**Background**

Owners of small woods and thinning contractors have to bring out timber where a tractor is too wide or would rut the ground. We build small forestry machines and sell them through dealers. We want a tracked forestry carrier with a log grapple, led by an operator who walks in front. Expected volume is 100 a year.

**Goals**

- Carry 1,000 kg on a deck of at least 0.9 x 0.9 m, no higher than 0.5 m.
- Lift one end of a log behind the machine, with 200 kg at the grapple, and drag it out. Logs are 12 to 40 cm thick.
- Pull logs in from 15 m away with at least 6 kN at any distance, up to 30° off the machine's line.
- Reach 6 km/h on level ground, and climb a 15° slope fully laden.
- Let the operator correct a loaded machine's balance on a slope without reloading it.

**Constraints**

- Width at most 1.2 m, to pass between trees. Height at most 1.75 m when parked, for shed doors.
- Mass at most 600 kg empty, for a light trailer.
- Mean ground pressure at most 30 kPa fully laden.
- If the operator lets go, the machine must stop, and stay put fully laden on 15°.
- It works in rain, mud and snow, from -20 to +35 °C, with no mains power within reach.
- Wear parts must be replaceable with hand tools.

Our shop welds, machines, cuts and forms metal, and paints. Outside firms supply mouldings, forgings, castings, extrusions, printed parts, gears, heat treatment, plating, engines and hydraulics.

# The design

## What the wood asks for

I allow 500 kg for the machine, so it weighs 1,500 kg laden.

- **Slope:** 1,500 × 9.81 × sin 15° = 3.8 kN. Rolling resistance at a tenth of the weight adds 1.5 kN. A sprocket that moves ten track pitches of 64 mm per turn acts on 640 / 2π = 102 mm. Holding takes 390 N m, climbing 540 N m.
- **Grapple:** 200 kg plus about 54 kg of grapple is 2.5 kN, behind the tracks.
- **Rope:** 6 kN on a full drum means more on an empty one, and the frame must take that.

## Soft ground, a low deck and a load behind

| Choice | Taken | Alternative | Why it loses |
|---|---|---|---|
| Running gear | Two 380 mm rubber tracks | Four wheels, each with 200 x 250 mm on the ground | 14.7 kN / 0.2 m² = 74 kPa |
| Power | 6.3 kW petrol engine | Battery | 2.5 kW for 6 h is 15 kWh, about 100 kg at 150 Wh/kg, with nowhere to charge |
| Track drive | Belt variator and gearbox | A hydraulic motor per track | 270 N m at 140 bar and 90% efficiency needs 135 cm³ each: 42 l/min at 6 km/h, against 18 for the cylinders |
| Grapple arm | One piece, tilting at the rear | Slewing crane | 254 kg held 1 m outside a track makes 254 kg m; 520 kg × 0.54 m resists with only 281, and 5° of side slope uses up the difference |

The chassis slopes 8° down to the rear. This lifts the sprockets and engine off the ground at the front and brings the deck from 406 mm down to 255 mm. Each track rests on two swinging bogies and a rear idler, so a stump lifts one axle and not the whole side.

The deck slides 300 mm on four polyamide shoes. Moving 1,160 kg of load, deck and arm shifts the laden balance by about 0.23 m. Pulling it uphill at 15 + 8° takes 4.4 kN, plus 2.1 kN at a friction of 0.2. The 40/25 cylinder pulls 766 mm² × 14 MPa = 10.7 kN.

## From 19 N m to two tracks

The variator gives about 93/36 = 2.6 in its low ratio, and the gearbox (88/19) × (72/17) = 19.6. That makes 19 × 2.6 × 19.6 = 970 N m, or about 720 after a quarter is lost. At 3,600 rpm and 1:1 the track runs at 7.0 km/h.

A sprung dog clutch drives each side. Pushing the tiller sideways frees the inner track, and pushing harder brakes it on a cone. One drive shaft may then carry all 720 N m. The thinnest section that carries it, 25 mm beside the spline, sees 16 × 720,000 / (π × 25³) = 235 MPa in shear, so it is heat-treated 42CrMo4. The 12 mm pin hole at the inner sprocket puts 206 MPa into the 30 mm part before its notch effect, so fatigue there has to be worked out.

The parking brake sits on the lay shaft, so it holds in neutral too. It needs 390 / 4.24 = 92 N m there. Two pads at 4.2 kN and about 55 mm radius do that with a friction of 0.2, half of what sintered pads give. Springs apply it and a hold-to-run lever frees it. Let go, and the throttle also springs back to idle.

## Lifting a log end

The 50/25 tilt cylinder lifts by pulling. An overload valve stops it at 90 bar: 1,473 mm² × 9 MPa = 13.3 kN.

| Arm position | Cylinder's lever | Available | Needed with 200 kg |
|---|---|---|---|
| Raised | 179 mm | 2,370 N m | under 1,500 N m |
| 25° down | 170 mm | 2,260 N m | 2,210 N m |
| 33° down | 162 mm | 2,150 N m | 2,390 N m |

On level ground the open tips touch down at about 25°. The last 8° serve hollows, with about 170 kg.

Two 60 x 40 x 4 legs share 2.1 kN m just above the beam that the cylinder pulls on, about 90 MPa in bending. One cylinder across both jaws pushes 27 kN at 140 bar. Its lever, averaged over the two jaws, is never under 47 mm, which leaves 1.3 kN m on each. A pair of timing links keeps the jaws in step. At a tip that is 1.3 / 0.49 = 2.7 kN, which prises at its two outer M8 bolts with 2.7 × 230 / 105 = 5.9 kN, a seventh of what they bear.

## Pulling from 15 m

A 650 N m slip clutch in the winch gearbox gives 650 / 0.063 = 10.3 kN on the first rope layer and 650 / 0.093 = 7.0 kN on the last. The rope turns over a top sheave, which sees 20 kN, and runs down behind the post. It leaves about 0.7 m above the ground instead of 1.2 m, which cuts the tipping moment. An upright roller on each side takes 5 kN when it pulls 30° aside.

## Pieces at 100 a year

This volume pays for jigs and foundry patterns, but not for press tools or moulds.

| Pieces | Material | Process and what it asks |
|---|---|---|
| Side plates, lugs, runners, deck panels | S355 | Laser, some folded; inside radius equals thickness |
| Beams, deck ribs, arm tubes | S355 hollow section | Sawn, mitred where they meet at an angle, welded |
| Tiller, guard hoop | S355 tube | Bent; the tiller keeps to one 100 mm radius |
| Belt covers, oil tank, hood | S235 sheet, 1.5 to 3 mm | Laser and fold |
| Most pins, guide rollers | C45 | Turned |
| Gears, lay and output shafts | 16MnCr5 | Turned, hobbed or milled, case hardened, ground |
| Input and drive shafts | 42CrMo4 | Turned and hobbed |
| Gearbox halves | Aluminium A356 | Sand cast with 2° draft and 6 mm walls, then milled |
| Wheels | HDPE | Turned; bearings sit in tolerance rings |
| Slide shoes | PA6 | Sawn and milled |
| Brake disc | Cast iron | Turned and broached |
| Jaw tips | Wear steel, 450 HB | Laser; bolted to tapped S355 pads that are welded into the jaws |

Engine, variator, tracks, winch gearbox, caliper, pump, valves, cylinders and bearings are bought.

## Hoses and cables among logs

A 5 cm³ pump feeds a three-spool valve. Hoses to the deck swing in high loops, which leave slack for its travel. The grapple's hoses cross the deck under a steel duct, and a spiral guard covers them at the foot of the arm. Bowden cables and the stop lead follow the tiller. There is no battery: the engine has a recoil starter and a magneto.

## Building it and getting back in

The welded chassis takes the forks, then the gearbox and clutches. Drive shafts push in from the sides through the inner sprockets, and the belly plate closes the bottom. Bogies, idlers and tracks follow, then steering, post and winch, engine, tank, pump, belts and valve. The deck slides on from the rear; arm, grapple and tiller are pinned on last.

With the track off, an outer wheel comes off after its cap, one nut and a washer; an inner one comes out with its bogie or idler. Screw jacks move the idlers 35 mm forward to free a track. Ten nipples take grease.

## Check against the brief

- **1,000 kg:** to be tested. A spread load puts about 250 MPa into the 2.5 mm panels over their 425 mm rear bay; log ends will be harsher, so a rib under each panel there has to be worked out.
- **Deck:** met in outline at floor level, 1,044 x 1,020 mm behind the guard and at most 430 mm high with the hose duct. The hood stands 49 mm proud, behind it the tilt cylinder rises through a 300 mm wide gap in the floor, and 300 mm up the raised arm leaves a length of only about 0.86 m. For 0.9 m there too, the arm must stand 45 mm further back, with the tipping load reworked.
- **200 kg at the grapple:** missed in the last 8°. There the cylinder's lever must grow from 162 to over 2,390 / 13.3 = 180 mm, with the overload settings rechecked against tipping. At 25° down the margin is only 2%, to be tested. With the deck back, the limit is about 115 kg. I estimate that the empty machine tips at about 275 kg with the deck forward, also to be tested. Dragging isn't shown: the log pulls back at about 1 m height, which adds to tipping, most of all uphill, and has to be included in that sum.
- **Logs of 12 to 40 cm:** met; the jaws close on 10 cm, and their tips pass under a 40 cm log.
- **Pull:** met for length, over 17 m of usable rope. The force isn't certain: at a friction of 0.1 the bushes of the sheave and roller take about 11% of the last layer's 7.0 kN, which leaves 6.2, less the slip clutch's tolerance. Its setting has to be worked out. Straight behind, missed: the rope runs through the raised arm, rubs on its lower rung when the log is more than about 12 m away, and has to pass the hanging grapple. About 16° aside, a leg of the arm is in its way. The lower rung and both legs need rollers, and the grapple a hook to hold it aside; the arm's strength under the rope has to be worked out. Above 3 kN the machine must be strapped to a stump by the eyes in its nose. At 30° aside, missed and a hazard, to be tested only with side feet: unloaded, it tips sideways at about 2.5 kN m / (0.7 m × sin 30°) = 7 kN, and the first layers pull more. Each side needs a fold-out foot with a spade, whose reach and hinges have to be worked out. On a side slope too, it must keep the machine from tipping under 10.3 kN × 0.7 m × sin 30° = 3.6 kN m, and from skidding under 10.3 kN × sin 30° = 5.2 kN, which is more than it weighs.
- **6 km/h:** met, 7.0 by gearing; at 3,600 rpm 6.3 kW is 16.7 N m, so 1:1 gives 16.7 × 19.6 × 0.75 = 245 N m, and rolling takes 150.
- **Climbing 15°:** to be tested, 720 N m against 540.
- **Stopping and holding:** missed as long as the tiller has to be locked by hand. The brake has twice the friction it needs, but it holds through the dog clutches, in which only springs hold the dogs. Their flanks are upright, because sloped ones would let them come out under load. With 360 N m on a side and a friction of 0.1, steering then takes 360 / 0.019 × 0.1 = 1.9 kN at the dogs and 360 / 0.014 × 0.1 = 2.6 kN at the sleeve's spline, together about 90 N at the grip on top of the springs, to be tested. For parking, a plunger locks the tiller straight, so that it opens no clutch. The plunger must drop by itself when the brake lever is let go; how the lever's 12 mm of cable can work it as well as the brake has to be worked out. Whether the clutch springs centre the tiller for it, also across a slope, has to be tested.
- **Balance:** met fore and aft, 0.23 m from end to end, which offsets 15° one way for a centre of gravity up to 0.23 / tan 15° = 0.86 m high; missed on a side slope, where nothing corrects it. It needs a second slide, across the first, with its own cylinder and valve spool, and a wider window in the guard, which now clears the rope's rollers by only about 10 mm a side. Its stroke, height and weight have to be worked out within 1.2 m, 0.5 m and 600 kg.
- **Ground pressure:** met. 14.9 kN / (2 × 0.38 × 0.87 m) = 23 kPa.
- **Width and height:** met as drawn, 1,080 mm and about 1,550 mm; the side feet, folded, may add 60 mm a side.
- **Mass:** met by estimate as drawn, 480 to 520 kg. That leaves 80 kg for the side feet, the second slide and the other changes; to be worked out, then weighed.
- **Mud and cold:** to be tested, from -20 to +35 °C: starting, oil, wet belts and brake, and snow packed in the tracks.
- **Hand tools:** met for wheels, tracks and belts. It is met for the jaw tips too, because four bolts hold each one, where a weld would call for a grinder. The pressed bushes need a screw puller, which must come with the machine and isn't in the model yet. The steering brakes' glued linings change with their cups, on four bolts each, once the drive shaft is out.

The belly plate clears the ground by only about 100 mm. That keeps the deck low; the buyer has to say whether it clears the stumps, and larger wheels could add up to 70 mm, less the height that the second slide takes. The idlers have no recoil spring, so a stone caught in a track loads the jack directly; a spring for each jack has to be designed.

The model that follows doesn't have the changes asked for above yet. Its release waits for all of them.

design.py (build123d, millimetres) builds the pieces and their assembly, and ends with product, the parts list, where each made piece names the folder of its shop programs. Its other words: bodies: what moves as one, the first standing still; joins: how the copies of a body hold; joints: a tree, each at 0 in the pose drawn; stops: copies that meet at the end of a range; loops: pins that close a linkage; couples: gears, screws, belts and cables; followers: pushed along until they touch; rolls: how it runs on the floor; springs: their two ends; cables: drawn only; order: each copy with the way it comes from, and how far; show: about six seconds of the product at work; along: threaded on before the wire is fixed; pushed: stays until it is moved on; bends: pressed aside as the other moves; carries: the load of its use; yearly: how many are made in a year; spec: the ratings, loads, sizes and flows of such a product; drives: what moves each axis; tools: tool points with their payload; unit: two parts of one bought reducer or screw. Part 1 of 6:

FILE: design.py
"""Pedestrian-led tracked forestry carrier with a shifting deck, a tilting arm and a log grapple."""

from math import acos, asin, atan2, cos, degrees, dist, hypot, pi, radians, sin, sqrt, tan

from build123d import *


def polar(r, angle, about=(0, 0)):
    return about[0] + r * cos(radians(angle)), about[1] + r * sin(radians(angle))


def bearing_to(a, b):
    return degrees(atan2(b[1] - a[1], b[0] - a[0]))


def turned_about(point, angle, about=(0, 0)):
    return polar(dist(point, about), bearing_to(about, point) + angle, about)


# ---- Sizes. The chassis slopes down to the rear; its places are (s, y, h): rearward from the sprocket axis, to the right, and up.
SLOPE = 8
SIDES = (-1, 1)  # left, right
PIN_PLAY, PIN_HOLE, WELD_GAP = 0.05, 0.3, 0.3
BUSH_PRESS, PLUG_PRESS = 0.04, 0.08  # bushes are s6 outside; a plug's ribs grip by more than this

# Tracks and running gear
TRACK_Y, TRACK_W, TRACK_T, TREAD_H = 350, 380, 8, 20
TRACK_LUGS, LUG_ROW, LUG_W, LUG_H = 45, 115, 34, 18  # pitch 64
SPROCKET_TEETH, SPROCKET_R, SPROCKET_T, SPROCKET_HUB_D, SPROCKET_HUB_L = 10, 98, 12, 56, 45
WHEEL_D, LEAD_WHEEL_D, WHEEL_W, RIM_W, WHEEL_NECK_D, RIM_R = 170, 210, 145, 50, 90, 8
IDLER_W, CAP_D, CAP_L, CAP_RIM = WHEEL_W - RIM_W, 56, 18, 96
WHEEL_BEARING, WHEEL_SEAT, INNER_SEAT, OUTER_SEAT = (20, 47, 14), 49, 8, 45  # 6204-2RS in a tolerance ring; each seat from its face of the wheel
AXLE_WASHER = (16.5, 28, 6)  # bore, d, thickness: it bears on the inner ring alone
WHEEL_IN = LUG_ROW - WHEEL_W / 2
WHEEL_Z = TREAD_H + TRACK_T + WHEEL_D / 2
AXLE_D, BOGIE_SPAN, BOGIE_SWING, BOGIE_T, BOSS_D, BOSS_L = 25, 215, 15, 6, 40, 50
BOGIE_BUSH = (20, 26, BOSS_L)  # ISO 4379
BOGIE_FLAG, BOSS_NIPPLE, NIPPLE_LEAN = 22, 39, 60  # the pin's lock screw below it; the nipple along the boss, and off the upright
IDLER_S = 1126  # the track's 2,880 of cord lie taut here; the jack moves the idler 35 forward and 20 back
SPROCKET_Z = WHEEL_Z + IDLER_S * sin(radians(SLOPE))
LEAD_RISE = (LEAD_WHEEL_D - WHEEL_D) / 2
BOGIES = [(355, WHEEL_Z + LEAD_RISE / 2, degrees(asin(LEAD_RISE / BOGIE_SPAN))), (795, WHEEL_Z, 0)]  # x, z, nose up by
BOGIE_PIVOTS = [turned_about((x, z - SPROCKET_Z), SLOPE) for x, z, _ in BOGIES]
TRACK_WHEELS = [(0, SPROCKET_Z, SPROCKET_R), (*polar(BOGIE_SPAN / 2, 180 - BOGIES[0][2], BOGIES[0][:2]), LEAD_WHEEL_D / 2),
                (IDLER_S * cos(radians(SLOPE)), WHEEL_Z, WHEEL_D / 2)]

# Chassis, between and inside the tracks
WALL_Y, WALL_T = 146, 4
BEAM, BEAM_WALL, BEAM_H, BEAM_S = 50, 4, 40, (105, 1010)
CROSS_S, KEEL_T, KEEL_RIB = (175, 800), 8, (10, 20)
SLIDE, SLIDE_S, COLLAR_T, JACK_H, JACK_L, JACK_LUG_T = 40, (IDLER_S - 272, IDLER_S + 23), 15, -6, 140, 20
TRACK_SKID = (200, 22, 15)  # length, height, thickness
TIE, TIE_H, NOSE_S, TIES = 40, 20, -395, [(-180, 20), (1110, 45)]
BED_S, BED_H, BED_T = (-455, -160), 210, 8
SKID_D, SKID_WALL, SKID_H, SKID_S, SKID_R, SKID_BOLTS = 26.9, 2.6, -85, (-430, -170), 90, (-195, -275)
CUP_HOLE, CUP_PCD = 128.5, 152
FLANGE_BOLTS, FLANGE_BOLT_D = 117, 14  # two-bolt flange bearing UCFL 206
BELLY_LINE, BELLY_T, BELLY_TOP, BELLY_BOLTS = [(-162, -90), (-90, -156), (85, -156), (165, -90)], 3, -72, [(-145, -88), (135, -88)]
ANCHOR, ANCHOR_D = (-478, 105), 20  # eyes for the strap that holds the machine against the winch

# Gearbox, in its own plane: x forward, y from the output up to the input, z to the right
BOX_LEAN, BOX_IN, BOX_WALL, BOX_RIM, BOX_RIM_T, BOX_BOSS, DRAFT = 10, 44, 6, 29, 14, 70, 2
FINE, COARSE, BACKLASH = 2, 3, 0.15
Z_PINION, Z_IDLER, Z_FORWARD, Z_REVERSE, Z_LAY, Z_OUTPUT = 19, 19, 88, 96, 17, 72  # forward 19.6 to 1: 3,600 rpm in top gives 7.0 km/h
GEAR_PLANE, GEAR_W, PINION_W, OUTPUT_W, LAY_W = 26, 16, 18, 32, 36
PINION_Z, IDLER_Z, IDLER_BEARING, IDLER_SEAT = 19, 11, (16, 22, 14), 15  # the pinion's middle in forward gear, and the idler's face; HK1614-RS
GEAR_THROW = (PINION_Z + GEAR_PLANE) / 2  # from neutral, each way
SMALL_POINT, LARGE_POINT = (3.7, 19.3), (3.4, 94.5)  # the 90 degree vees that point the teeth: depth, and the radius on which they end
OUTPUT = (0, 0)
LAY = (0, COARSE * (Z_LAY + Z_OUTPUT) / 2)
INPUT = (0, LAY[1] + FINE * (Z_PINION + Z_REVERSE) / 2)
IDLER_TO_INPUT, IDLER_TO_LAY, INPUT_TO_LAY = FINE * (Z_PINION + Z_IDLER) / 2, FINE * (Z_IDLER + Z_FORWARD) / 2, INPUT[1] - LAY[1]
IDLER = polar(IDLER_TO_INPUT, 270 - degrees(acos((IDLER_TO_INPUT**2 + INPUT_TO_LAY**2 - IDLER_TO_LAY**2) / (2 * IDLER_TO_INPUT * INPUT_TO_LAY))), INPUT)
SELECTOR = polar(36, 30, INPUT)
BOX_ROOM = [(*OUTPUT, 117), (*LAY, 104), (*SELECTOR, 30), (*IDLER, 32), (*LAY, 104)]
BOX_LINE = 19  # the screws stand this far outside the room
BOX_SCREWS = [polar(117 + BOX_LINE, a) for a in (16, 164, 248, 292)] + [polar(104 + BOX_LINE, a, LAY)
    for a in (20, 160)] + [polar(30 + BOX_LINE, 55, SELECTOR), polar(32 + BOX_LINE, 135, IDLER)]
BOX_MOUNTS = [polar(117 + BOX_LINE, a) for a in (-20, -45, 200, 225)]
CRADLE_HOLES = [turned_about((-x, y), BOX_LEAN) for x, y in BOX_MOUNTS]
BOX_DOWELS = [polar(117 + BOX_LINE, 270), polar(30 + BOX_LINE, 100, SELECTOR)]
DOWEL_D, DOWEL_FIT, DOWEL_SLOT = 8, 8.05, 9  # tight in the left half; the right one slips over them, with a hole and a slot that points to it
OUTPUT_BEARING, LAY_BEARING, TAIL_BEARING = (45, 75, 16), (25, 52, 15), (17, 40, 12)  # 6009 in the oil; 6205-2RS and 6203-2RS above it, greased for life
OUTPUT_SEAL, INPUT_SEAL = (45, 62, 7), (25, 40, 7)  # DIN 3760; above the oil, the room behind the lip is packed with grease
INPUT_SPLINE, DRIVE_SPLINE = (1, 22), (1, 28)  # module, teeth
INPUT_D, INPUT_END, SELECTOR_D, SELECTOR_PIN_D, SELECTOR_PIN_Z = 22, 250, 14, 8, -92
LAY_SEAT, OUTPUT_SEAT = 30.04, 50.06  # shrink fits that carry the full torque; the keys back them up
DISC_D, DISC_T, DISC_Z, BRAKE_HUB_Z, BRAKE_SEAT = 136, 20, 84, (BOX_BOSS + 2, 126), INPUT_D - 0.03  # on the lay shaft, so that it holds in neutral too
PAD_GAP = 0.15  # on each side of the disc, with the brake let off
CALIPER_BOLTS = [(DISC_D / 2, LAY[1] + k * 55) for k in SIDES]
# Left: the filler, and the level of 2.4 l, in which both lay wheels dip and throw oil up to the pinion. Right: a look at the teeth, and the drain.
OIL_PLUGS = {-1: [(0, 192), (-70, 70)], 1: [(-65, 182), (0, -92)]}
INPUT_SH, SELECTOR_SH = (turned_about((-x, y), BOX_LEAN) for x, y in (INPUT, SELECTOR))
LEVER_S, LEVER_T, LEVER_PIVOT, LEVER_TOP = -86, 10, (SELECTOR_PIN_Z - GEAR_THROW, 95), (-20, 715)
BRACKET_T, DETENT_R, DETENT_BALL, DETENT_HOLE = 12, 80, 8, 6
LEVER_THROW = 2 * degrees(atan2(GEAR_THROW, SELECTOR_SH[1] - LEVER_PIVOT[1]))
DETENTS = [polar(DETENT_R, 90 - i * LEVER_THROW / 2, LEVER_PIVOT) for i in range(3)]  # forward, neutral, reverse

# Steering clutches, along the sprocket axis
DRIVE_D, DRIVE_END, PILOT_BUSH = 30, 480, (20, 24, 25)
DOG_Y, DOG_L, DOG_SLOT, DOG_W = 74.5, 5.5, 16, 13  # the flanks are upright, so that no load drives the dogs apart
FORK_Y, FORK_S, FORK_W, FORK_TIP, FORK_T, FORK_GAP, FORK_ROLLER = 94, -92, 40, 26, 8, 81, (22, 12)  # cam follower KR22
FORK_SHANK, FORK_WASHER = 11, (10.5, 25, 4)  # its stud's plain shank ends inside a thick washer, so that the nut clamps the prong
SLEEVE_D, NECK_D, CONE_D, CONE_Y, CONE_ANGLE, SLEEVE_TRAVEL, LINING_T = 78, 50, 110, (114, 136), 20, 7, 3  # a cone this steep lets go by itself
SLEEVE_RESERVE = 7  # stroke beyond a new lining: 2 of wear take 5.8 of it, and the fork's flex takes 1
CUP_D, CUP_FLANGE_D, CUP_Y = 128, 172, (122, 158)
SPRING_D, SPRING_WIRE, SPRING_FREE = 42, 5, 82
HUB_Y, HUB_PIN = (200, 430), 13
STEER, STEER_H, PUSH_S, YOKE_T, TAIL_H = 8.6, -32, -305, 15, -22  # from the grip to the sleeve, about 50 to 1; on worn linings the tiller swings 15
YOKE_SLOT = (70, 22)  # the yoke's hooks swing out through the side plates, and a key reaches their adjusters
LOCK_S, LOCK_H, LOCK_T, LOCK_PIN_D, LOCK_STROKE = -478, 6, 12, 10, 10  # the plunger that holds the tiller straight for parking

# Engine and belts
CRANK, PTO_Y, CRANK_H, CRANK_D, CRANK_L = (-275, BED_H + BED_T + 133), 135, 133, 25, 110
ENGINE_FEET = [(x, z) for x in (-88, 108) for z in (-35, -138)]  # 196 x 103, M10
VARIATOR_Y, VARIATOR_BELT, VARIATOR_R = 187, (19, 11, 13), (36, 93)  # belt: top width, depth, flank angle; radii at low speed
A_BELT, PUMP_BELT = (13, 8, 18), (13, 10, 18)  # ISO 4184 sections A and SPA
PUMP, PUMP_Y, PUMP_FACE, PUMP_R, PUMP_BOLTS = (-477, 285), 149, 125, 45, (26.2, 36)  # group 1 flange
PUMP_SPIGOT, PUMP_FLANGE_T, PUMP_HOLE, PUMP_RISE = 25.4, 16, 7.1, 9.8  # its holes go through, for M6, and their middle lies above the shaft
PUMP_SLIDE = (-16, 21)  # forward to tension the belt, and back to fit it
COVER_Y, COVER_T, COVER_POSTS = 288, 1.5, [(-420, 175), (-190, 165)]
TANK_S, TANK_H, TANK_T, TANK_BOLTS = (-425, -195), (TIE_H + TIE / 2, 192), 2, [(s, 115) for s in (-441, -179)]
TANK_PORTS, FILLER, FILLER_H, PORT_D, PORT_L = [(-30, 150), (80, 75), (-90, 62)], (-400, -118), 208, 36, 24  # return, suction and drain, M20
STAND, STAND_S, STAND_H, VALVE_S, VALVE_Y = 40, -215, (130, 690), -210, -200
VALVE_ENDS, PORT_FACE = (-95, 70), -58  # its rear end leaves 30 for the fingers round the gear knob in reverse
VALVE_BOLTS = [(s, y) for s in (-70, 45) for y in (-20, 20)]
OVERLOAD, OVERLOAD_SCREWS = ((-76, 24), (PORT_FACE - 28, PORT_FACE), (22, 56)), [(s, 47) for s in (-66, 14)]  # over the deck's and the arm's ports
VALVE_LEVER_L, VALVE_KNOB, KNOB_SEAT = 350, (24, 36), 22

# Post and winch
POST, POST_WALL, POST_S, POST_H, FOOT_T = 60, 5, 148, (188, 915), 8
FOOT_BOLTS = [(84, 78), (166, 82), (98, 170)]  # M12, clear of the track's edge
WINCH_REACH, WINCH_H, WINCH_HALF, WINCH_BACK_T, WINCH_BOLT = 127, 445, 82, 15, 60
WINCH = (POST_S - POST / 2 - WINCH_REACH, WINCH_H)
WINCH_Y, WINCH_R, WINCH_RATIO, WINCH_SLACK = 115, (35, 62), -60, (115, -57, 150)  # the loose belt, 21 longer than its taut path, bows out on this circle
BLOCK_BOLTS, BLOCK_GAP, BLOCK_T, SLEEVE_TUBE, SHEAVE, SHEAVE_D = (825, 890), 26, 5, (13, 18), (165, 950), 90
SPACER_W, SPACER_END = 30, 12  # the bar between the block's cheeks, and its reach past each bolt
ROPE_Y, ROPE_D, ROPE_BED, ROPE_BUSH, GROOVE_R, GROOVE_ANGLE = POST / 2 + BLOCK_T + BLOCK_GAP / 2, 6, 72, (25, 30, 25), 3.5, 45  # the rope bends on 13 times its d
DRUM_D, DRUM_FLANGE_D, DRUM_Y, DRUM_T, DRUM_BORE = 120, 212, (ROPE_Y - 30, ROPE_Y + 30), 6, 50  # narrow, and under the sheave: a fleet angle of 2 degrees each way
ANCHOR_WAY, ANCHOR_BORE = (-42, DRUM_Y[0] + 16), 7  # the hole for the rope's end, across the core opposite its key
ANCHOR_SCREWS, ANCHOR_SCREW_L, ANCHOR_TAP = (-12, 12), 12, 7  # two M8 set screws, tapped so far past that hole's middle
ROPE_END = ANCHOR_WAY[0] + (ANCHOR_BORE - ROPE_D) / 2  # they press the rope to its far side
DRIVE_CHEEK, BUSH_CHEEK, WINCH_SPIGOT, WINCH_BUSH = (DRUM_Y[0] - 11, DRUM_Y[0] - 1), (DRUM_Y[1] + 3, DRUM_Y[1] + 11), 70, (DRUM_BORE, 56, 7.5)
JOCKEY_PIVOT, JOCKEY_ARM, JOCKEY_GRIP, JOCKEY_THROW, JOCKEY_STOP, JOCKEY_Y = (-60, 505), (156, 256), (284, 49), 22, (45, 10), 92  # radius, angle; the throw takes up 33 of belt
RETURN_HOOK, RETURN_ANCHOR, RETURN_Y, RETURN_D, RETURN_WIRE, RETURN_FREE, ANCHOR_PIN_D = 110, (90, 505), 110, 15, 1.6, 70, 8  # the lever's spring
FAIRLEAD, FAIRLEAD_T, FAIRLEAD_BOLTS, FAIRLEAD_HALF, FAIRLEAD_WINDOW = (224, 500), 10, (470, 545), 65, (132, 176)
GUIDE, GUIDE_D, GUIDE_BUSH, GUIDE_EAR = (288, 36), 40, (20, 24, 20), 18  # s and y of the two upright rollers, which take a pull to the side
LIMITER_Y, LIMITER, LIMITER_SCREW, LIMITER_STROKE = -80, (60, 50, 40), 18, 8  # on the post's foot, where the guard presses it

# Tiller
FOLD_S, FOLD_RANGE, FOLD_PIN_D, FOLD_STOP_R, FOLD_STOP_D = -868, 120, 16, 55, 14
STEER_ARM, KING_BUSH, KING_BOSS, KING_L, SOCKET_D, SOCKET = 40, (35, 39, 20), 50, 60, 42, (45, 135)
TILLER_D, TILLER_WALL, TILLER_START, TILLER_LEAN = 33.7, 3.2, 75, 108
TILLER_RUNS = [(65, -40, 100), (322, -34, 100), (1185, 0, 0)]  # straight, then a bend by an angle on a radius
CONSOLE, CONSOLE_WALL, CONSOLE_L, CONSOLE_LAP, GRIP_AT, BUTTON_AT, BUTTON_BOSS, LEAD_Y = 38, 2, 260, 60, 45, 120, 14, 5
GRIP_D, GRIP_RUNS = 22, [(45, 45, 45), (130, 135, 45)]
BLADE_PIVOT, BLADE_HEEL, BLADE_KNUCKLE, BLADE_TIP, BLADE_T = (28, 16, 9), (52, 12, 8), (60, 62, 7), (72, 122, 6), 10  # the brake lever: off the grip, along it, radius
BLADE_SWING = sum(degrees(asin(rise / dist(BLADE_PIVOT[:2], BLADE_TIP[:2]))) for rise in (BLADE_TIP[0] - BLADE_PIVOT[0], BLADE_PIVOT[0] - GRIP_D / 2 - BLADE_TIP[2]))

# Deck
DECK_S, DECK_Y, DECK_H, DECK_T, DECK_LIP, DECK_SHIFT = (188, 1275), 510, 162, 2.5, 22, 300
PANEL_IN, FLOOR_Y, FLOOR_END, DECK_HOLE, DECK_HOLE_PITCH, DECK_HOLE_MARGIN = 150, 134, 700, 12, 50, 40
RIB, RIB_S, RIB_Y, REAR_BEAM = (40, 20, 2), (208, 500, 790), 497, (40, 80, 3)
FLOOR_RIB_S = FLOOR_END - 30  # from runner to runner, under the floor's rear edge
RUNNER, RUNNER_Y, RUNNER_H = (70, 40, 4), 100, 107
SHOE_S, SHOE_L, SHOE_PITCH, SHOE_SINK, SHOE_POCKET = (540, 1090), 100, 56, 20, 32
SHOE_PLAY, SHOE_SIDE_PLAY = 2, 1.5  # in the runner's height, and to its web: wet polyamide swells
CORNER_BOLTS, CORNER_Y = (1142, 1180), 481
LUG_REACH, LUG_T, EYE_W, CYLINDER_H = 45, 10, 30, 110
CENTRE_BEAM_S, SHIFT_BASE_S = 815, 240
SHIFT_RAM, TILT_RAM, JAW_RAM = (40, 25), (50, 25), (50, 25)  # bore, rod
HOOD_S, HOOD_Y, HOOD_H, HOOD_T, HOOD_POSTS = (690, 975), 145, 213, 3, [(s, k * 120) for s in (725, 940) for k in SIDES]
HOOD_HOLES_S, HOOD_HOLES_PITCH, HOOD_HOLE, HOOD_MIDDLE_HOLE = 805, (60, 140), 9, 14  # two rows of three, for tying down, and one between them
GUARD_S, GUARD_Y, GUARD_D, GUARD_WALL, GUARD_T, GUARD_RISE, GUARD_R, GUARD_CROWN = 205, 465, 25, 3, 2, 405, 70, 3
GUARD_LAP = 3  # the sheet lies on the hoop's front, past its middle, which leaves the working rope 9 of room behind the post
SLOT, SLOT_COLUMNS, SLOT_ROWS, SLOT_TOP, HAND_HOLE = (50, 14), [117 + 72 * i for i in range(5)], [85 + 32 * i for i in range(10)], 440, (412, 428)
BAR_H, BAR_SPAN, BAR_LINK, PEGS = 165, 160, (8, 16, 48), [(-240, 445), (-350, 218)]  # the link: its wire, and its clear width and length
DUCT, DUCT_FROM, DUCT_TO, DUCT_PITCH = (40, 20), (210, -219), (1080, -310), 16  # over the grapple's hoses
COWL_S, COWL_Y, COWL_SLOT, GUARD_CLAMP_H = (208, 318), -173, (232, 300), 261  # the arm's hoses go down through the deck here
DUCT_FOOT, DUCT_FEET, COWL_FEET = (30, 26, 4), (150, 445, 740), (250, 300)  # a foot's reach, width and thickness; along the duct, and the cowl's s
DUCT_WAY, FOOT_OUT = bearing_to(DUCT_FROM, DUCT_TO), DUCT[0] / 2 + DUCT_FOOT[0]
DUCT_SCREWS = [polar(FOOT_OUT, DUCT_WAY + k * 90, polar(run, DUCT_WAY, DUCT_FROM)) for run in DUCT_FEET for k in SIDES]
COWL_SCREWS = [(s, COWL_Y + FOOT_OUT) for s in COWL_FEET]

# Arm, in its own frame: n along the boom, y to the right, w up the legs from the pivot
ARM_PIVOT, ARM_LEAN, ARM_TILT, ARM_PIN_D = (DECK_S[1] + LUG_REACH, 130), 32, 33, 20
TUBE, TUBE_WALL, BRACE, BRACE_WALL, DIAGONAL_TUBE, TWIN_Y = 40, 5, 30, 3, 35, 30
LEG_DEPTH, LEG_WALL = 60, 4  # deep the way the load bends them, and flush with the rungs in front
LEG_N = (LEG_DEPTH - TUBE) / 2
APEX_W, LEG_SPLAY, RUNG_W, BASE_W, BASE, HINGE_Y = 985, 24, (495, 747), 105, 60, 120
BOOM_N, DROP_W, KNEE_BRACE_N, DROP_BRACE = 908, 575, 270, (695, 815)
DIAGONAL_Y, FOOT_BLOCK, FOOT_L = (108, 180), 45, 80
FOOT_GAP = 2  # each foot floats on its pin, this far from lug and clip; the hinge arms locate the arm sideways
FOOT_GRIP = FOOT_L + 2 * FOOT_GAP + 8
HANGER, TONGUE_T, LINK, LINK_DROP, RING_D = (825, 500), 20, 50, 50, 64
CLAMP_OUT, CLAMP_TOP, CLAMP_PLATE_T, CLAMP_COVER_T, HOSE_D, HOSE_PITCH = 14, 26, 3, 2, 12, 22
SPIRAL, SPIRAL_OUT, SPIRAL_PITCH, SPIRAL_STRIP = (29, 32), 18, 16, 13  # the guard that is wound round both hoses at the leg's foot
LEG_CLAMPS, BOOM_CLAMPS, DROP_CLAMP, WRAP_W = (400, 880), (70, 650), 640, (175, 350)
TILT_BASE = (CENTRE_BEAM_S + BEAM / 2 + LUG_REACH, CYLINDER_H)
TILT_EYE = [polar(BASE_W + BASE / 2 + LUG_REACH, 90 + ARM_LEAN - a, ARM_PIVOT) for a in (0, ARM_TILT)]
TILT_LENGTH = [dist(TILT_BASE, p) for p in TILT_EYE]

# Grapple, in its own frame: u across the jaws, v along their pins, z up from the pins
GRAPPLE_TURN, GRAPPLE_DROP, JAW_U, JAW_PIN_D, JAW_T = 45, 285, 215, 25, 8
HEAD_V, HEAD_TOP, HEAD_T = 92, 138, 15
JAW_V, JAW_BUSH, JAW_BOSS_D, JAW_BOSS_L, JAW_FLAG = (104, 118), (25, 30, 26), 50, 30, (36, 10)  # inner faces of the narrow and the wide jaw; the flag: radius, angle
JAW_TUBE, JAW_TUBE_D, JAW_TUBE_WALL, TIP_FROM, TIP_TO, TIP_SHOULDER, TIP_W = (66, 36), 48.3, 8, (290, -212), (224, -432), 150, 100
TIP_PAD, TIP_BOLTS = (24, 90, 10), (45, 105)  # the pads inside a jaw that hold its tip: width, length, thickness; the bolts' places along the tip
JAW_CLOSE, JAW_LEVER_V, JAW_CRANK, BARREL_CRANK, TIMING_CRANK = (98, 88), 31.5, (70, 130), (68, 142), (62, -54)  # cranks: radius, angle
JAW_HOLE, JAW_HOLE_D = (84, -56), 14
JAW_EYE, BARREL_EYE = polar(*JAW_CRANK), polar(*BARREL_CRANK)
TIMING_ENDS = [(-JAW_U - polar(*TIMING_CRANK)[0], polar(*TIMING_CRANK)[1]), (JAW_U + JAW_EYE[0], JAW_EYE[1])]
JAW_BASE, JAW_STROKE = (-JAW_U - BARREL_EYE[0], BARREL_EYE[1]), 200  # shut, the jaws grip a log of 100
JAW_LENGTH = dist(JAW_BASE, TIMING_ENDS[1])
SWIVEL_D, SWIVEL_L, SWIVEL_BUSH = 96, 65, (25, 32, 33)
SWIVEL_TURN, SWIVEL_TAB, SWIVEL_STOP_R, SWIVEL_STOP_D = 90, 16, 60, 16  # each way from a log that trails straight behind
TRAILING = 90 - GRAPPLE_TURN

# Standard parts
HEX = {5: (8.5, 3.5, 4.7), 6: (10, 4, 5.2), 8: (13, 5.3, 6.8), 10: (16, 6.4, 8.4), 12: (18, 7.5, 10.8), 14: (21, 8.8, 12.8), 16: (24, 10, 14.8),
       20: (30, 12.5, 18)}  # across flats, head, nut
GREASE_WAY, GREASE_HOLE, NIPPLE_TAP = 5, 3, 8
CIRCLIP = {12: (11.5, 1), 16: (15.2, 1), 17: (16.2, 1), 20: (19, 1.2), 22: (21, 1.2), 25: (23.9, 1.2)}  # DIN 471: groove, thickness


# ---- Shapes that many pieces share
FROM_FLOOR = (Align.CENTER, Align.CENTER, Align.MIN)


def tangents(circles):
    """The outward normal of each straight that leaves a circle, for a band laid anticlockwise round them."""
    return [bearing_to(a[:2], b[:2]) - degrees(acos((a[2] - b[2]) / dist(a[:2], b[:2]))) for a, b in zip(circles, circles[1:] + circles[:1])]


def band_line(circles, grow=0):
    normals = tangents(circles)
    with BuildLine() as line:
        for i, (x, y, r) in enumerate(circles):
            nx, ny, nr = circles[(i + 1) % len(circles)]
            CenterArc((x, y), r + grow, normals[i - 1], (normals[i] - normals[i - 1]) % 360)
            Line(polar(r + grow, normals[i], (x, y)), polar(nr + grow, normals[i], (nx, ny)))
    return line.wire()


def hull(circles, grow=0):
    return Face(band_line(circles, grow))


def holes(points, d):
    with Locations(*points):
        Circle(d / 2, mode=Mode.SUBTRACT)


def cross_hole(centre, way, d, length):
    with Locations(Plane(centre, z_dir=way)):
        Cylinder(d / 2, length, mode=Mode.SUBTRACT)


def half_outline(outside, inside, ease):
    """Rows (d, from, to) or (d, from, to, d at the end) as (r, z) corners, the square outer ones chamfered by ease."""
    side = lambda rows: [p for d, a, b, *end in rows for p in ((d / 2, a), ((end or [d])[0] / 2, b))]
    inside = inside or [(0, outside[0][1], outside[-1][2])]
    ring = side(outside) + side(inside)[::-1]
    ring = [p for p, q in zip(ring, ring[1:] + ring[:1]) if dist(p, q) > 1e-6]
    ring = [p for a, p, b in zip(ring[-1:] + ring, ring, ring[1:] + ring[:1]) if abs(sin(radians(bearing_to(a, p) - bearing_to(p, b)))) > 1e-9]
    eased = []
    for a, p, b in zip(ring[-1:] + ring, ring, ring[1:] + ring[:1]):
        turn = (bearing_to(p, b) - bearing_to(a, p)) % 360
        if ease and p[0] > 0 and 75 < turn < 105 and min(dist(a, p), dist(p, b)) >= 2.5 * ease:
            eased += [polar(ease, bearing_to(p, a), p), polar(ease, bearing_to(p, b), p)]
        else:
            eased.append(p)
    return eased


def turned(outside, inside=(), ease=0.5):
    with BuildPart() as part:
        with BuildSketch(Plane.XZ):
            Polygon(*half_outline(outside, inside, ease), align=None)
        revolve(axis=Axis.Z)
    return part.part


def ring(bore, d, length, ease=0):
    return turned([(d, 0, length)], [(bore, 0, length)], ease)


def box_tube(w, h, wall, length, start=0, end=0):
    """A hollow section along z, w along x; each end is mitred about y."""
    with BuildPart() as tube:
        with BuildSketch(Plane.XY.offset(-w)):
            RectangleRounded(w, h, 1.5 * wall)
            RectangleRounded(w - 2 * wall, h - 2 * wall, 0.5 * wall, mode=Mode.SUBTRACT)
        extrude(amount=length + 2 * w)
        split(bisect_by=Plane((0, 0, 0), z_dir=(-sin(radians(start)), 0, cos(radians(start)))), keep=Keep.TOP)
        split(bisect_by=Plane((0, 0, length), z_dir=(-sin(radians(end)), 0, cos(radians(end)))), keep=Keep.BOTTOM)
    return tube.part


def run_corners(runs):
    """Where each straight of a flat bent line starts and ends, and its heading; it leaves the origin along x."""
    at, heading, straights = (0, 0), 0, []
    for feed, angle, radius in runs:
        end = polar(feed, heading, at)
        straights.append((at, end, heading))
        at = polar(2 * radius * sin(radians(abs(angle) / 2)), heading + angle / 2, end)
        heading += angle
    return straights


def run_line(runs):
    straights = run_corners(runs)
    with BuildLine() as line:
        for i, (start, end, heading) in enumerate(straights):
            Line(start, end)
            if i + 1 < len(straights):
                TangentArc(end, straights[i + 1][0], tangent=polar(1, heading))
    return line.wire()


def bent(d, wall, runs):
    path = run_line(runs)
    with BuildPart() as tube:
        with BuildSketch(Plane.YZ):
            Circle(d / 2)
            if wall:
                Circle(d / 2 - wall, mode=Mode.SUBTRACT)
        sweep(path=path)
    return tube.part


def folded(corners, t, depth):
    """Sheet folded along z on an inside radius of t; corners run anticlockwise along its outer face."""
    headings = [bearing_to(a, b) for a, b in zip(corners, corners[1:])]
    pairs = list(zip(headings[:1] + headings, headings + headings[-1:]))
    inner = [polar(t / cos(radians((b - a) / 2)), (a + b) / 2 + 90, p) for p, (a, b) in zip(corners, pairs)]
    with BuildPart() as sheet:
        with BuildSketch():
            with BuildLine():
                FilletPolyline(*corners, radius=2 * t)
                FilletPolyline(*inner, radius=t)
                Line(corners[0], inner[0])
                Line(corners[-1], inner[-1])
            make_face()
        extrude(amount=depth / 2, both=True)
    return sheet.part


def channel_line(half, back, rim):
    """The outer face of a folded channel, anticlockwise."""
    return [(-half, rim), (-half, back), (half, back), (half, rim)][::1 if rim > back else -1]


def flank(module, teeth, backlash, root, tip, count=6):
    """(radius, half the tooth's angle) up a 20 degree involute."""
    base = module * teeth / 2 * cos(radians(20))
    involute = lambda r: sqrt((r / base) ** 2 - 1) - acos(base / r)
    half = (pi * module / 2 - backlash) / (module * teeth) + involute(module * teeth / 2)
    low = max(root, base)
    return [(r, degrees(half - involute(r))) for r in (low + (tip - low) * (i / (count - 1)) ** 1.5 for i in range(count))]


def gear_outline(module, teeth, backlash=BACKLASH):
    """Hobbed teeth, one of them centred on x."""
    root, step = module * (teeth / 2 - 1.25), 360 / teeth
    side = flank(module, teeth, backlash, root, module * (teeth / 2 + 1))
    (low, foot), (tip, land) = side[0], side[-1]
    with BuildLine() as tooth:
        for k in SIDES:
            Spline(*[polar(r, k * a) for r, a in side])
            if low > root:
                Line(polar(root, k * foot), polar(low, k * foot))
        CenterArc((0, 0), tip, -land, 2 * land)
        CenterArc((0, 0), root, foot, step - 2 * foot)
    return Face(Wire([edge.rotate(Axis.Z, i * step) for i in range(teeth) for edge in tooth.edges()]))


def spline_hole(module, teeth):
    """Corners of the broached hole that slides on a hobbed spline."""
    side = flank(module, teeth, -0.22, module * (teeth / 2 - 0.9), module * (teeth / 2 + 1.15), 3)
    return [polar(r, 360 * i / teeth + k * a) for i in range(teeth) for k in SIDES for r, a in side[::-k]]


def add_teeth(module, teeth, z0, z1, backlash=BACKLASH):
    extrude(Pos(0, 0, z0) * gear_outline(module, teeth, backlash), amount=z1 - z0, dir=(0, 0, 1))


def point_teeth(teeth, point, z, k):
    """A vee between each two teeth of the face on z, which looks toward k, leaves their ends as wedges that find their way into mesh."""
    depth, end = point
    with BuildPart(mode=Mode.PRIVATE) as vee:
        with BuildSketch(Plane.YZ.offset(end)):
            Polygon((0, -depth), (depth + 1, 1), (-depth - 1, 1), align=None)
        extrude(amount=2 * depth)
        with Locations((end, 0, -depth)):
            Cone(0, depth + 1, depth + 1, align=FROM_FLOOR)
    for first in range(3):
        add([Rot(0, 0, (i + 0.5) * 360 / teeth) * Pos(0, 0, z) * Rot(90 - 90 * k, 0, 0) * vee.part for i in range(first, teeth, 3)], mode=Mode.SUBTRACT)


KEYS = {12: (4, 4, 2.5), 14: (5, 5, 3), 22: (6, 6, 3.5), 25: (8, 7, 4), 30: (8, 7, 4), 50: (14, 9, 5.5)}  # DIN 6885 by shaft: width, height, depth in the shaft


def keyway_top(d):
    return d / 2 + KEYS[d][1] - KEYS[d][2] + 0.3


def cut_keyseat(d, z, length):
    with BuildSketch(Plane((d / 2 - KEYS[d][2], 0, z), x_dir=(0, 0, 1), z_dir=(1, 0, 0))) as seat:
        SlotOverall(length, KEYS[d][0])
    extrude(seat.sketch, amount=KEYS[d][1], mode=Mode.SUBTRACT)


def cut_keyway(d):
    with Locations((keyway_top(d) / 2, 0, 0)):
        Box(keyway_top(d), KEYS[d][0] + 0.04, 600, mode=Mode.SUBTRACT)


def clip_rows(d, z, play=PIN_PLAY):
    """A pin's end: the groove for a DIN 471 circlip, and its land."""
    groove, t = CIRCLIP[d]
    return [(groove, z, z + t + 0.1), (d - play, z + t + 0.1, z + t + 3.5)]


def headed_pin(d, grip):
    return turned([(d + 8, -4, 0), (d - PIN_PLAY, 0, grip + 0.3), *clip_rows(d, grip + 0.3)], ease=0.8)


def plain_pin(d, z0, z1):
    return turned([(d - PIN_PLAY, z0, z1)], ease=0.8)


def greased(pin, *ways):
    """Each way is the z of an end, tapped M6 for a nipple, and the z at which the grease comes out."""
    with BuildPart() as part:
        add(pin)
        for end, outlet in ways:
            with Locations(Plane((0, 0, end), z_dir=(0, 0, outlet - end))):
                Cylinder(3, NIPPLE_TAP, align=FROM_FLOOR, mode=Mode.SUBTRACT)
                Cylinder(GREASE_WAY / 2, abs(outlet - end) + GREASE_HOLE, align=FROM_FLOOR, mode=Mode.SUBTRACT)
            cross_hole((0, 0, outlet), (1, 0, 0), GREASE_HOLE, 50)
    return part.part


def pin_flag(d, reach, screw, t):
    """Welded on a pin's end and screwed down, so that the pin turns only in its bushes."""
    with BuildPart() as flag:
        with BuildSketch():
            add(hull([(0, 0, d / 2 + t), (reach, 0, screw + 3)]))
            holes([(0, 0)], d + WELD_GAP)
            holes([(reach, 0)], 1.1 * screw)
        extrude(amount=t)
    return flag.part


# ---- Standard parts
def hexagon(d, z0, z1):
    with BuildSketch(Plane.XY.offset(z0)) as flats:
        RegularPolygon(HEX[d][0] / 2, 6, major_radius=False)
    extrude(flats.sketch, amount=z1 - z0)


def hex_bolt(d, length):
    with BuildPart() as bolt:
        add(turned([(d, -length, 0)], ease=0))
        hexagon(d, 0, HEX[d][1])
    return bolt.part


def socket_screw(d, rows):
    with BuildPart() as screw:
        add(turned(rows, ease=0))
        with BuildSketch(Plane.XY.offset(rows[-1][2])):
            RegularPolygon(d / 4 if len(rows) == 1 else d * 5 / 16, 6, major_radius=False)
        extrude(amount=-d / 2, mode=Mode.SUBTRACT)
    return screw.part


def cap_screw(d, length):
    return socket_screw(d, [(d, -length, 0), (HEX[d][0], 0, d)])


def button_screw(d, length):
    return socket_screw(d, [(d, -length, 0), (1.75 * d, 0, 0.15 * d), (1.75 * d, 0.15 * d, 0.55 * d, 0.75 * d)])


def nut(d, locking=True, thin=False):
    flats, height = HEX[d][0], d / 2 if thin else HEX[d][2]
    with BuildPart() as part:
        hexagon(d, 0, height)
        if locking and not thin:
            add(turned([(0.94 * flats, height, height + 0.3 * d, 0.8 * flats)], ease=0))
        Cylinder(d / 2, 4 * d, mode=Mode.SUBTRACT)
    return part.part


def spring_pin(d, length):
    """ISO 8752, as it sits; free, it is half a millimetre larger."""
    return ring(0.6 * d, d + BUSH_PRESS, length, d / 15)


def bush(bore, d, length):
    return ring(bore, d + BUSH_PRESS, length)


def dowel(d, length):
    return turned([(d, 0, length)], ease=d / 10)


def circlip(d):
    groove, t = CIRCLIP[d]
    with BuildPart() as clip:
        add(ring(groove, groove + 0.12 * d + 2, t))
        with Locations((d / 2, 0, 0)):
            Box(d / 2, 0.3, 3 * t, mode=Mode.SUBTRACT)
    return clip.part


def grease_nipple():
    """DIN 71412 A, M6 x 1."""
    with BuildPart() as nipple:
        add(turned([(6, -5.5, 0), (4.5, 0, 6), (4.5, 6, 8, 6.5), (6.5, 8, 10.5, 3.5)], ease=0))
        with BuildSketch():
            RegularPolygon(3.5, 6, major_radius=False)
        extrude(amount=3)
    return nipple.part


def square_plug(size, wall, lead=0):
    """It closes a hollow section that ends on z = 0; a lead of this diameter passes its grommet."""
    with BuildPart() as plug:
        add(box_tube(size - 2 * wall + PLUG_PRESS, size - 2 * wall + PLUG_PRESS, wall / 3 + PLUG_PRESS, 12))
        with BuildSketch():
            RectangleRounded(size, size, 1.5 * wall)
        extrude(amount=-3)
        if lead:
            with Locations((0, LEAD_Y, -1.5)):
                Cylinder(lead + 2, 7)
                Hole(lead / 2 + 0.1, 7)
    return plug.part


def key(d, length):
    """A DIN 6885 A key as it lies in a shaft on z."""
    w, h, depth = KEYS[d]
    with BuildPart() as part:
        with BuildSketch(Plane((d / 2 - depth, 0, 0), x_dir=(0, 0, 1), z_dir=(1, 0, 0))):
            SlotOverall(length, w)
        extrude(amount=h)
    return part.part


def inner_ring(bore, d, width):
    return ring(bore, bore + 0.32 * (d - bore), width)


def outer_ring(bore, d, width):
    return ring(bore + 0.32 * (d - bore) + 0.6, d, width)


def flanged_bush(bore, d, length, flange_d, flange_t):
    return turned([(flange_d, -flange_t, 0), (d + BUSH_PRESS, 0, length)], [(bore, -flange_t, length)], 0.3)


def lip_seal(bore, d, width, squeeze=0.5):
    lip = bore - 2 * squeeze
    return turned([(d + 0.25, 0, width)], [(d - 5, 0, 2), (bore + 3, 2, width - 2, lip), (lip, width - 2, width)], 0)


def groove_rows(belt, r, z, rim, root):
    """The vee in which a belt lies with its back on the radius r."""
    half = lambda at: belt[0] / 2 + (at - r) * tan(radians(belt[2]))
    return [(2 * rim, z - half(rim), z - half(root), 2 * root), (2 * root, z - half(root), z + half(root)), (2 * root, z + half(root), z + half(rim), 2 * rim)]


def v_pulley(r, shaft, z0, z1):
    """A section A pulley, its groove on z = 0."""
    vee = groove_rows(A_BELT, r, 0, r + 1, r - 12)
    with BuildPart() as pulley:
        add(turned([(shaft + 18, z0, -10), (2 * r + 2, -10, vee[0][1]), *vee, (2 * r + 2, vee[2][2], 10), (shaft + 18, 10, z1)], [(shaft, z0, z1)], 0))
        cut_keyway(shaft)
    return pulley.part


def v_belt(belt, radii, span, slack=()):
    """slack: the circle on which a loose span bows out."""
    w, t, angle = belt
    path = band_line([(0, 0, radii[0]), (span, 0, radii[1]), *slack])
    foot = w / 2 - t * tan(radians(angle))
    with BuildPart() as band:
        with BuildSketch(Plane(path @ 0, x_dir=(path % 0).cross(Vector(0, 0, 1)), z_dir=-(path % 0))):
            Polygon((0, -w / 2), (0, w / 2), (-t, foot), (-t, -foot), align=None)
        sweep(path=path)
    return band.part


def eye(z, width):
    with Locations(Plane((0, 0, z), z_dir=(0, 1, 0))):
        Cylinder(19, width)
    cross_hole((0, 0, z), (0, 1, 0), ARM_PIN_D + 0.1, width)


def barrel_ports(stroke):
    return 42, stroke + 80


def cylinder_barrel(bore, rod, stroke, eye_w):
    """A double-acting cylinder along z, its base pin on y; two G3/8 elbows stand on +x."""
    with BuildPart() as barrel:
        add(turned([(30, 12, 24), (bore + 10, 24, stroke + 100)], [(0, 12, 38), (bore, 38, stroke + 66), (rod + 0.1, stroke + 66, stroke + 100)], 0))
        eye(0, eye_w)
        with Locations(*[(bore / 2 + 10, 0, z) for z in barrel_ports(stroke)]):
            Box(16, 22, 22)
    return barrel.part


TILT_BLOCK, TILT_PORTS = (TILT_RAM[0] / 2, 60, 24), (38, 62)  # from the barrel out to here, and half its width; both ports lie in its side


def make_tilt_barrel():
    """Its counterbalance valve holds the arm if a hose bursts; a pipe leads on to the rod's end, whose pressure a pilot hose reads through an orifice."""
    stroke, (inner, outer, half) = TILT_LENGTH[1] - TILT_LENGTH[0], TILT_BLOCK
    with BuildPart() as barrel:
        add(cylinder_barrel(*TILT_RAM, stroke, EYE_W))
        add(block((inner + 1, outer), (-half, half), (TILT_PORTS[0] - 12, TILT_PORTS[1] + 14)))
        with Locations((inner + 12, 0, TILT_PORTS[1])):
            Cylinder(5, barrel_ports(stroke)[1] - TILT_PORTS[1], align=FROM_FLOOR)
    return barrel.part


def cylinder_rod(bore, rod, closed, eye_w):
    with BuildPart() as part:
        add(turned([(bore - 0.1, 38, 66), (rod, 66, closed - 12)], ease=0))
        eye(closed, eye_w)
    return part.part


# ---- Tracks and running gear
def track_spot(run):
    """(x, z) on the track's inner face and its outward normal, so far along the cords from the lug at the sprocket's front."""
    normals, legs = tangents(TRACK_WHEELS), []
    for i, (x, z, r) in enumerate(TRACK_WHEELS):
        nx, nz, nr = TRACK_WHEELS[(i + 1) % 3]
        wrap = (normals[i] - normals[i - 1]) % 360
        legs += [(radians(wrap) * (r + TRACK_T / 2), (x, z), r, normals[i - 1], wrap),
                 (dist(polar(r, normals[i], (x, z)), polar(nr, normals[i], (nx, nz))), (x, z), r, normals[i], 0)]
    whole = sum(leg[0] for leg in legs)
    left = (run * whole / TRACK_LUGS + radians((180 + BOX_LEAN - SLOPE - normals[-1]) % 360) * (SPROCKET_R + TRACK_T / 2)) % whole
    for length, centre, r, normal, wrap in legs:
        if left <= length:
            normal += wrap * left / length
            return Location(polar(0 if wrap else left, normal + 90, polar(r, normal, centre)), normal)
        left -= length


def make_track():
    cleat = Face(Wire.make_polygon([(3, -15), (TRACK_T + TREAD_H, -7), (TRACK_T + TREAD_H, 7), (3, 15)]))
    lug = Face(Wire.make_polygon([(3, -15), (3, 15), (-LUG_H, 8), (-LUG_H, -8)]))
    rows = [(cleat, 0, k * 130, 120) for k in SIDES] + [(cleat, 0.5, 0, 110)] + [(lug, 0, k * LUG_ROW, LUG_W) for k in SIDES]
    blocks = [Solid.extrude(Pos(0, 0, z - w / 2) * track_spot(i + offset) * shape, (0, 0, w)) for shape, offset, z, w in rows for i in range(TRACK_LUGS)]
    with BuildPart() as track:
        with BuildSketch():
            add(hull(TRACK_WHEELS, TRACK_T))
            add(hull(TRACK_WHEELS), mode=Mode.SUBTRACT)
        extrude(amount=TRACK_W / 2, both=True)
        add(blocks)
    return track.part


def wheel(d, w):
    """Twin rims run on both sides of a row of lugs; an idler has the inner rim only."""
    seat, width = WHEEL_SEAT, WHEEL_BEARING[2]  # the web is trapped between both bearings, so the axle nut holds the wheel
    inner, outer = INNER_SEAT, w - OUTER_SEAT
    with BuildPart() as part:
        add(turned([(d, 0, RIM_W), (WHEEL_NECK_D, RIM_W, IDLER_W), (d, IDLER_W, w)][:3 if w > IDLER_W else 2],
                   [(seat + 2, 0, 3, seat), (seat, 3, inner + width), (40, inner + width, outer), (seat, outer, outer + width),
                    (seat, outer + width, outer + width + 5, CAP_D), (CAP_D, outer + width + 5, w)], 0))
        fillet([e for e in part.edges().filter_by(GeomType.CIRCLE) if e.radius > d / 2 - 1 and abs(e.center().Z - w / 2) > w / 2 - 1], RIM_R)
    return part.part


def make_road_wheel():
    return wheel(WHEEL_D, WHEEL_W)


def make_lead_wheel():
    return wheel(LEAD_WHEEL_D, WHEEL_W)


def make_idler_wheel():
    return wheel(WHEEL_D, IDLER_W)


def make_hub_cap():
    """Its rim stands proud of the wheel, for a blade to lift it."""
    return turned([(CAP_D + PLUG_PRESS, 0, CAP_L), (CAP_RIM, CAP_L, CAP_L + 2.5)], [(CAP_D - 5, 0, CAP_L), (0, CAP_L, CAP_L + 2.5)], 0.8)


def make_tolerance_ring():
    """Its waves spring about 0.4, more than the plastic grows or creeps; it is drawn plain and as it sits."""
    return ring(WHEEL_BEARING[1] - BUSH_PRESS / 2, WHEEL_SEAT + PLUG_PRESS, WHEEL_BEARING[2])


def make_wheel_spacer():
    return ring(21, 25, WHEEL_W - INNER_SEAT - OUTER_SEAT - WHEEL_BEARING[2])


def make_idler_spacer():
    return ring(21, 25, IDLER_W - INNER_SEAT - OUTER_SEAT - WHEEL_BEARING[2])


def make_axle_washer():
    """Thick enough to spread the nut's load over the ring's face without dishing."""
    return ring(*AXLE_WASHER)


def bearing_face(w):
    return w - OUTER_SEAT + WHEEL_BEARING[2]


def axle(w):
    shoulder, seat = WHEEL_IN + INNER_SEAT, WHEEL_IN + bearing_face(w)
    end = [(19.98, shoulder, seat - 1), (13, seat - 1, seat + 3), (16, seat + 3, seat + AXLE_WASHER[2] + 23)]
    return turned([*[(d, -b, -a) for d, a, b in end[::-1]], (AXLE_D, -shoulder, shoulder), *end], ease=0.8)


def make_axle():
    return axle(WHEEL_W)


def make_idler_axle():
    return axle(IDLER_W)


def make_bogie_plate():
    with BuildPart() as plate:
        with BuildSketch():
            add(hull([(-BOGIE_SPAN / 2, 0, 23), (0, 0, 30), (BOGIE_SPAN / 2, 0, 23), (0, 0, 30)]))
            holes([(k * BOGIE_SPAN / 2, 0) for k in SIDES], AXLE_D + WELD_GAP)
            holes([(0, 0)], BOGIE_BUSH[0] + PIN_HOLE)
            holes([(0, -BOGIE_FLAG)], 6)
        extrude(amount=BOGIE_T)
    return plate.part


def with_nipple_hole(sleeve, d):
    with BuildPart() as part:
        add(sleeve)
        cross_hole((BOSS_D / 4, 0, BOSS_NIPPLE), (1, 0, 0), d, BOSS_D / 2)
    return part.part


def make_pivot_boss():
    return with_nipple_hole(ring(BOGIE_BUSH[1], BOSS_D, BOSS_L, 0.8), 6)


def make_bogie_bush():
    return with_nipple_hole(bush(*BOGIE_BUSH), 4)


BOGIE_W = BOSS_L + 1 + 2 * BOGIE_T


def make_bogie_pin():
    return plain_pin(BOGIE_BUSH[0], -BOGIE_T, BOGIE_W + 2)


def make_bogie_flag():
    return pin_flag(BOGIE_BUSH[0], BOGIE_FLAG, 6, BOGIE_T)


def make_idler_slide():
    return box_tube(SLIDE, SLIDE, 4, SLIDE_S[1] - SLIDE_S[0])


def make_idler_cheek():
    with BuildPart() as cheek:
        with BuildSketch():
            add(hull([(0, 0, 24), (12, BEAM_H + 4, 6), (-48, BEAM_H + 4, 6), (-36, JACK_H - 12, 6)]))
            holes([(0, 0)], AXLE_D + WELD_GAP)
        extrude(amount=BOGIE_T)
    return cheek.part


def make_slide_lug():
    """It holds the jack's rod, which butts the axle and is pushed back by two nuts at the beam's collar."""
    with BuildPart() as lug:
        with BuildSketch():
            with Locations((0, BEAM_H - SLIDE / 2)):
                Rectangle(SLIDE, BEAM_H - SLIDE / 2 - JACK_H + 18, align=(Align.CENTER, Align.MAX))
            holes([(0, JACK_H)], 16)
        extrude(amount=JACK_LUG_T)
    return lug.part


def make_sprocket():
    with BuildPart() as sprocket:
        with BuildSketch():
            Circle(SPROCKET_R)
            with PolarLocations(SPROCKET_R, SPROCKET_TEETH):
                Polygon((2, -17), (2, 17), (-LUG_H - 2, 9.5), (-LUG_H - 2, -9.5), align=None, mode=Mode.SUBTRACT)
            fillet([v for v in vertices() if hypot(v.X, v.Y) > 60], 3)
            holes([polar(54, 18 + 72 * i) for i in range(5)], 26)
            holes([(0, 0)], SPROCKET_HUB_D + WELD_GAP)
        extrude(amount=SPROCKET_T)
    return sprocket.part


def make_sprocket_hub():
    with BuildPart() as hub:
        add(ring(DRIVE_D + 0.05, SPROCKET_HUB_D, SPROCKET_HUB_L + 5, 0.8))
        cross_hole((0, 0, HUB_PIN), (1, 0, 0), 12, SPROCKET_HUB_D)
    return hub.part


DRIVE_SPLINE_Y = (DOG_Y + DOG_L + 1, CONE_Y[1] + SLEEVE_TRAVEL + 3)
PILOT_Y = DOG_Y - 1 - PILOT_BUSH[2]


def make_drive_shaft():
    start, end = DRIVE_SPLINE_Y
    with BuildPart() as shaft:
        add(turned([(PILOT_BUSH[0] - PIN_PLAY, PILOT_Y, start), (25, start, end + 14), (DRIVE_D, end + 14, DRIVE_END)], ease=0.8))
        add_teeth(*DRIVE_SPLINE, start, end, 0.05)
        for y in HUB_Y:
            cross_hole((0, 0, y + HUB_PIN), (1, 0, 0), 12, DRIVE_D)
    return shaft.part


def make_bearing_flange():
    with BuildPart() as flange:
        with BuildSketch():
            add(hull([(0, -FLANGE_BOLTS / 2, 15.5), (0, 0, 40), (0, FLANGE_BOLTS / 2, 15.5), (0, 0, 40)]))
            holes([(0, k * FLANGE_BOLTS / 2) for k in SIDES], 16)
        extrude(amount=13)
        Cylinder(38, 31, align=FROM_FLOOR)
        Cylinder(20.3, 31, align=FROM_FLOOR, mode=Mode.SUBTRACT)
    return flange.part

def make_bearing_collar():
    return turned([(40, 2, 32), (44, 32, 40)], [(DRIVE_D, 2, 40)])


# ---- Chassis
SIDE_OUTLINE = [(BED_S[0], BED_H), (BED_S[0], 160), (ANCHOR[0] - 27, ANCHOR[1] + 20), (ANCHOR[0] - 27, ANCHOR[1] - 20), (BED_S[0], 25), (-300, -105), (155, -105),
                (1150, 15), (1150, 135), (480, 135), (440, 100), (184, 100), (184, POST_H[0]), (82, POST_H[0]), (62, 118), (-120, 118), (BED_S[1], BED_H)]
CUP_BOLTS = [polar(CUP_PCD / 2, 45 + 90 * i) for i in range(4)]
SHOE_BOLTS = [(s + k * SHOE_PITCH / 2, RUNNER_H) for s in SHOE_S for k in SIDES]


def make_side_plate():
    with BuildPart() as plate:
        with BuildSketch():
            Polygon(*SIDE_OUTLINE, align=None)
            fillet(vertices(), 8)
            holes([(0, 0)], CUP_HOLE)
            holes(CUP_BOLTS + TANK_BOLTS + BELLY_BOLTS + [(s, SKID_H) for s in SKID_BOLTS], 9)
            holes([ANCHOR], ANCHOR_D)
            holes(SHOE_BOLTS, 11)
            holes(FOOT_BOLTS, 13)
            holes([p for p in CRADLE_HOLES if p[1] > -90], 20)
            with Locations((PUSH_S + (YOKE_SLOT[1] - YOKE_SLOT[0]) / 2, TAIL_H)):
                SlotOverall(*YOKE_SLOT, mode=Mode.SUBTRACT)
            with Locations(*[(s, BEAM_H) for s in CROSS_S]):
                RectangleRounded(BEAM + WELD_GAP, BEAM + WELD_GAP, 1.5 * BEAM_WALL, mode=Mode.SUBTRACT)
            with Locations((340, 10), (620, 30)):
                SlotOverall(190, 70, rotation=4, mode=Mode.SUBTRACT)
        extrude(amount=WALL_T)
    return plate.part


def make_cross_tube():
    return box_tube(BEAM, BEAM, BEAM_WALL, 2 * TRACK_Y - BEAM)


def make_track_beam():
    return box_tube(BEAM, BEAM, BEAM_WALL, BEAM_S[1] - BEAM_S[0])


def make_beam_collar():
    with BuildPart() as collar:
        with BuildSketch():
            with Locations((0, BEAM_H + BEAM / 2 + 10)):
                RectangleRounded(BEAM + 20, BEAM_H + BEAM / 2 + 10 - JACK_H + 24, 10, align=(Align.CENTER, Align.MAX))
            with Locations((0, BEAM_H)):
                RectangleRounded(SLIDE + 1, SLIDE + 1, 6, mode=Mode.SUBTRACT)
            holes([(0, JACK_H)], 17.5)
        extrude(amount=COLLAR_T)
    return collar.part


def make_track_skid():
    """It carries the top run, between its rows of lugs, clear of the cross tube."""
    length, height, t = TRACK_SKID
    with BuildPart() as skid:
        with BuildSketch():
            Polygon((-length / 2, 0), (length / 2, 0), (length / 2, 6), (length / 4, height), (-length / 4, height), (-length / 2, 6), align=None)
            fillet(vertices().group_by(Axis.Y)[-1], 60)
        extrude(amount=t)
    return skid.part


def make_keel():
    """Carries the drive shaft's bearing and both bogie pivots; its arches stop the bogies' axles."""
    (fs, fh), (rs, rh), top = *BOGIE_PIVOTS, BEAM_H - BEAM / 2
    with BuildPart() as keel:
        with BuildSketch():
            Polygon((-42, 40), (-42, -40), (-18, -78), (30, -78), (120, -45), (230, -90), (fs - 25, fh - 36), (fs + 25, fh - 36), (515, -80), (570, -22),
                    (625, -22), (668, -50),
                    (rs - 25, rh - 34), (rs + 25, rh - 34), (930, -22), (940, top), (BEAM_S[0], top), (BEAM_S[0], top + BEAM), (30, 78), (-18, 78), align=None)
            for (x, z, rise), pivot in zip(BOGIES, BOGIE_PIVOTS):
                for k in SIDES:
                    angle = SLOPE - rise + 90 - k * 90 + k * BOGIE_SWING
                    axle = polar(BOGIE_SPAN / 2, angle, pivot)
                    with Locations(Location(polar(AXLE_D / 2 - 50, angle + k * 90, axle), angle)):
                        SlotOverall(100, 40, rotation=90, mode=Mode.SUBTRACT)
            holes(BOGIE_PIVOTS, BOSS_D + WELD_GAP)
            holes([(0, 0)], 44)
            holes([(0, k * FLANGE_BOLTS / 2) for k in SIDES], FLANGE_BOLT_D + 1.5)
        extrude(amount=KEEL_T)
    return keel.part


def keel_rib(pivot):
    """A pair of them, from a pivot's boss up to the beam, takes the bogie's sideways moment."""
    with BuildPart() as rib:
        Box(*KEEL_RIB, BEAM_H - BEAM / 2 - pivot[1] - BOSS_D / 2, align=FROM_FLOOR)
    return rib.part


def make_front_rib():
    return keel_rib(BOGIE_PIVOTS[0])


def make_rear_rib():
    return keel_rib(BOGIE_PIVOTS[1])


def make_belly_plate():
    """It shields the gearbox and both clutches from stumps and mud; two holes drain it."""
    with BuildPart() as plate:
        add(folded(BELLY_LINE, BELLY_T, 2 * (WALL_Y - BELLY_T)))
        for k in SIDES:
            cross_hole((BELLY_LINE[2][0] - 30, BELLY_LINE[2][1], k * FORK_Y), (0, 1, 0), 20, 4 * BELLY_T)
    return plate.part


def make_belly_cheek():
    with BuildPart() as cheek:
        with BuildSketch():
            Polygon(*BELLY_LINE, (BELLY_LINE[-1][0], BELLY_TOP), (BELLY_LINE[0][0], BELLY_TOP), align=None)
            fillet(vertices(), 2 * BELLY_T)
            holes(BELLY_BOLTS, 9)
        extrude(amount=BELLY_T)
    return cheek.part


def make_tie_tube():
    return box_tube(TIE, TIE, 3, 2 * WALL_Y)


def make_nose_tube():
    with BuildPart() as tube:
        add(make_tie_tube())
        cross_hole((0, 0, WALL_Y), (1, 0, 0), 30, TIE)
    return tube.part


def make_lock_lug():
    with BuildPart() as lug:
        with BuildSketch():
            Rectangle(NOSE_S - TIE / 2 - LOCK_S, 44, align=(Align.MIN, Align.CENTER))
            Circle(22)
            holes([(0, 0)], 20)
        extrude(amount=LOCK_T)
    return lug.part


KINGPIN_NUT = TIE + 2 + KING_L + 0.4


def make_kingpin():
    """Welded into the nose tube at its top and all round its collar."""
    return turned([(29.8, 0, TIE), (46, TIE, TIE + 2), (KING_BUSH[0] - PIN_PLAY, TIE + 2, KINGPIN_NUT), (13, KINGPIN_NUT, KINGPIN_NUT + 4),
                   (16, KINGPIN_NUT + 4, KINGPIN_NUT + 25)], ease=0.8)


def make_engine_bed():
    with BuildPart() as bed:
        with BuildSketch():
            with Locations((sum(BED_S) / 2, 0)):
                RectangleRounded(BED_S[1] - BED_S[0], 2 * (WALL_Y + WALL_T), 6)
            holes([(CRANK[0] - x, PTO_Y + z) for x, z in ENGINE_FEET], 11)
            holes([FILLER], PORT_D + 4)
            with Locations((-280, -80)):
                SlotOverall(180, 70, mode=Mode.SUBTRACT)
        extrude(amount=BED_T)
    return bed.part
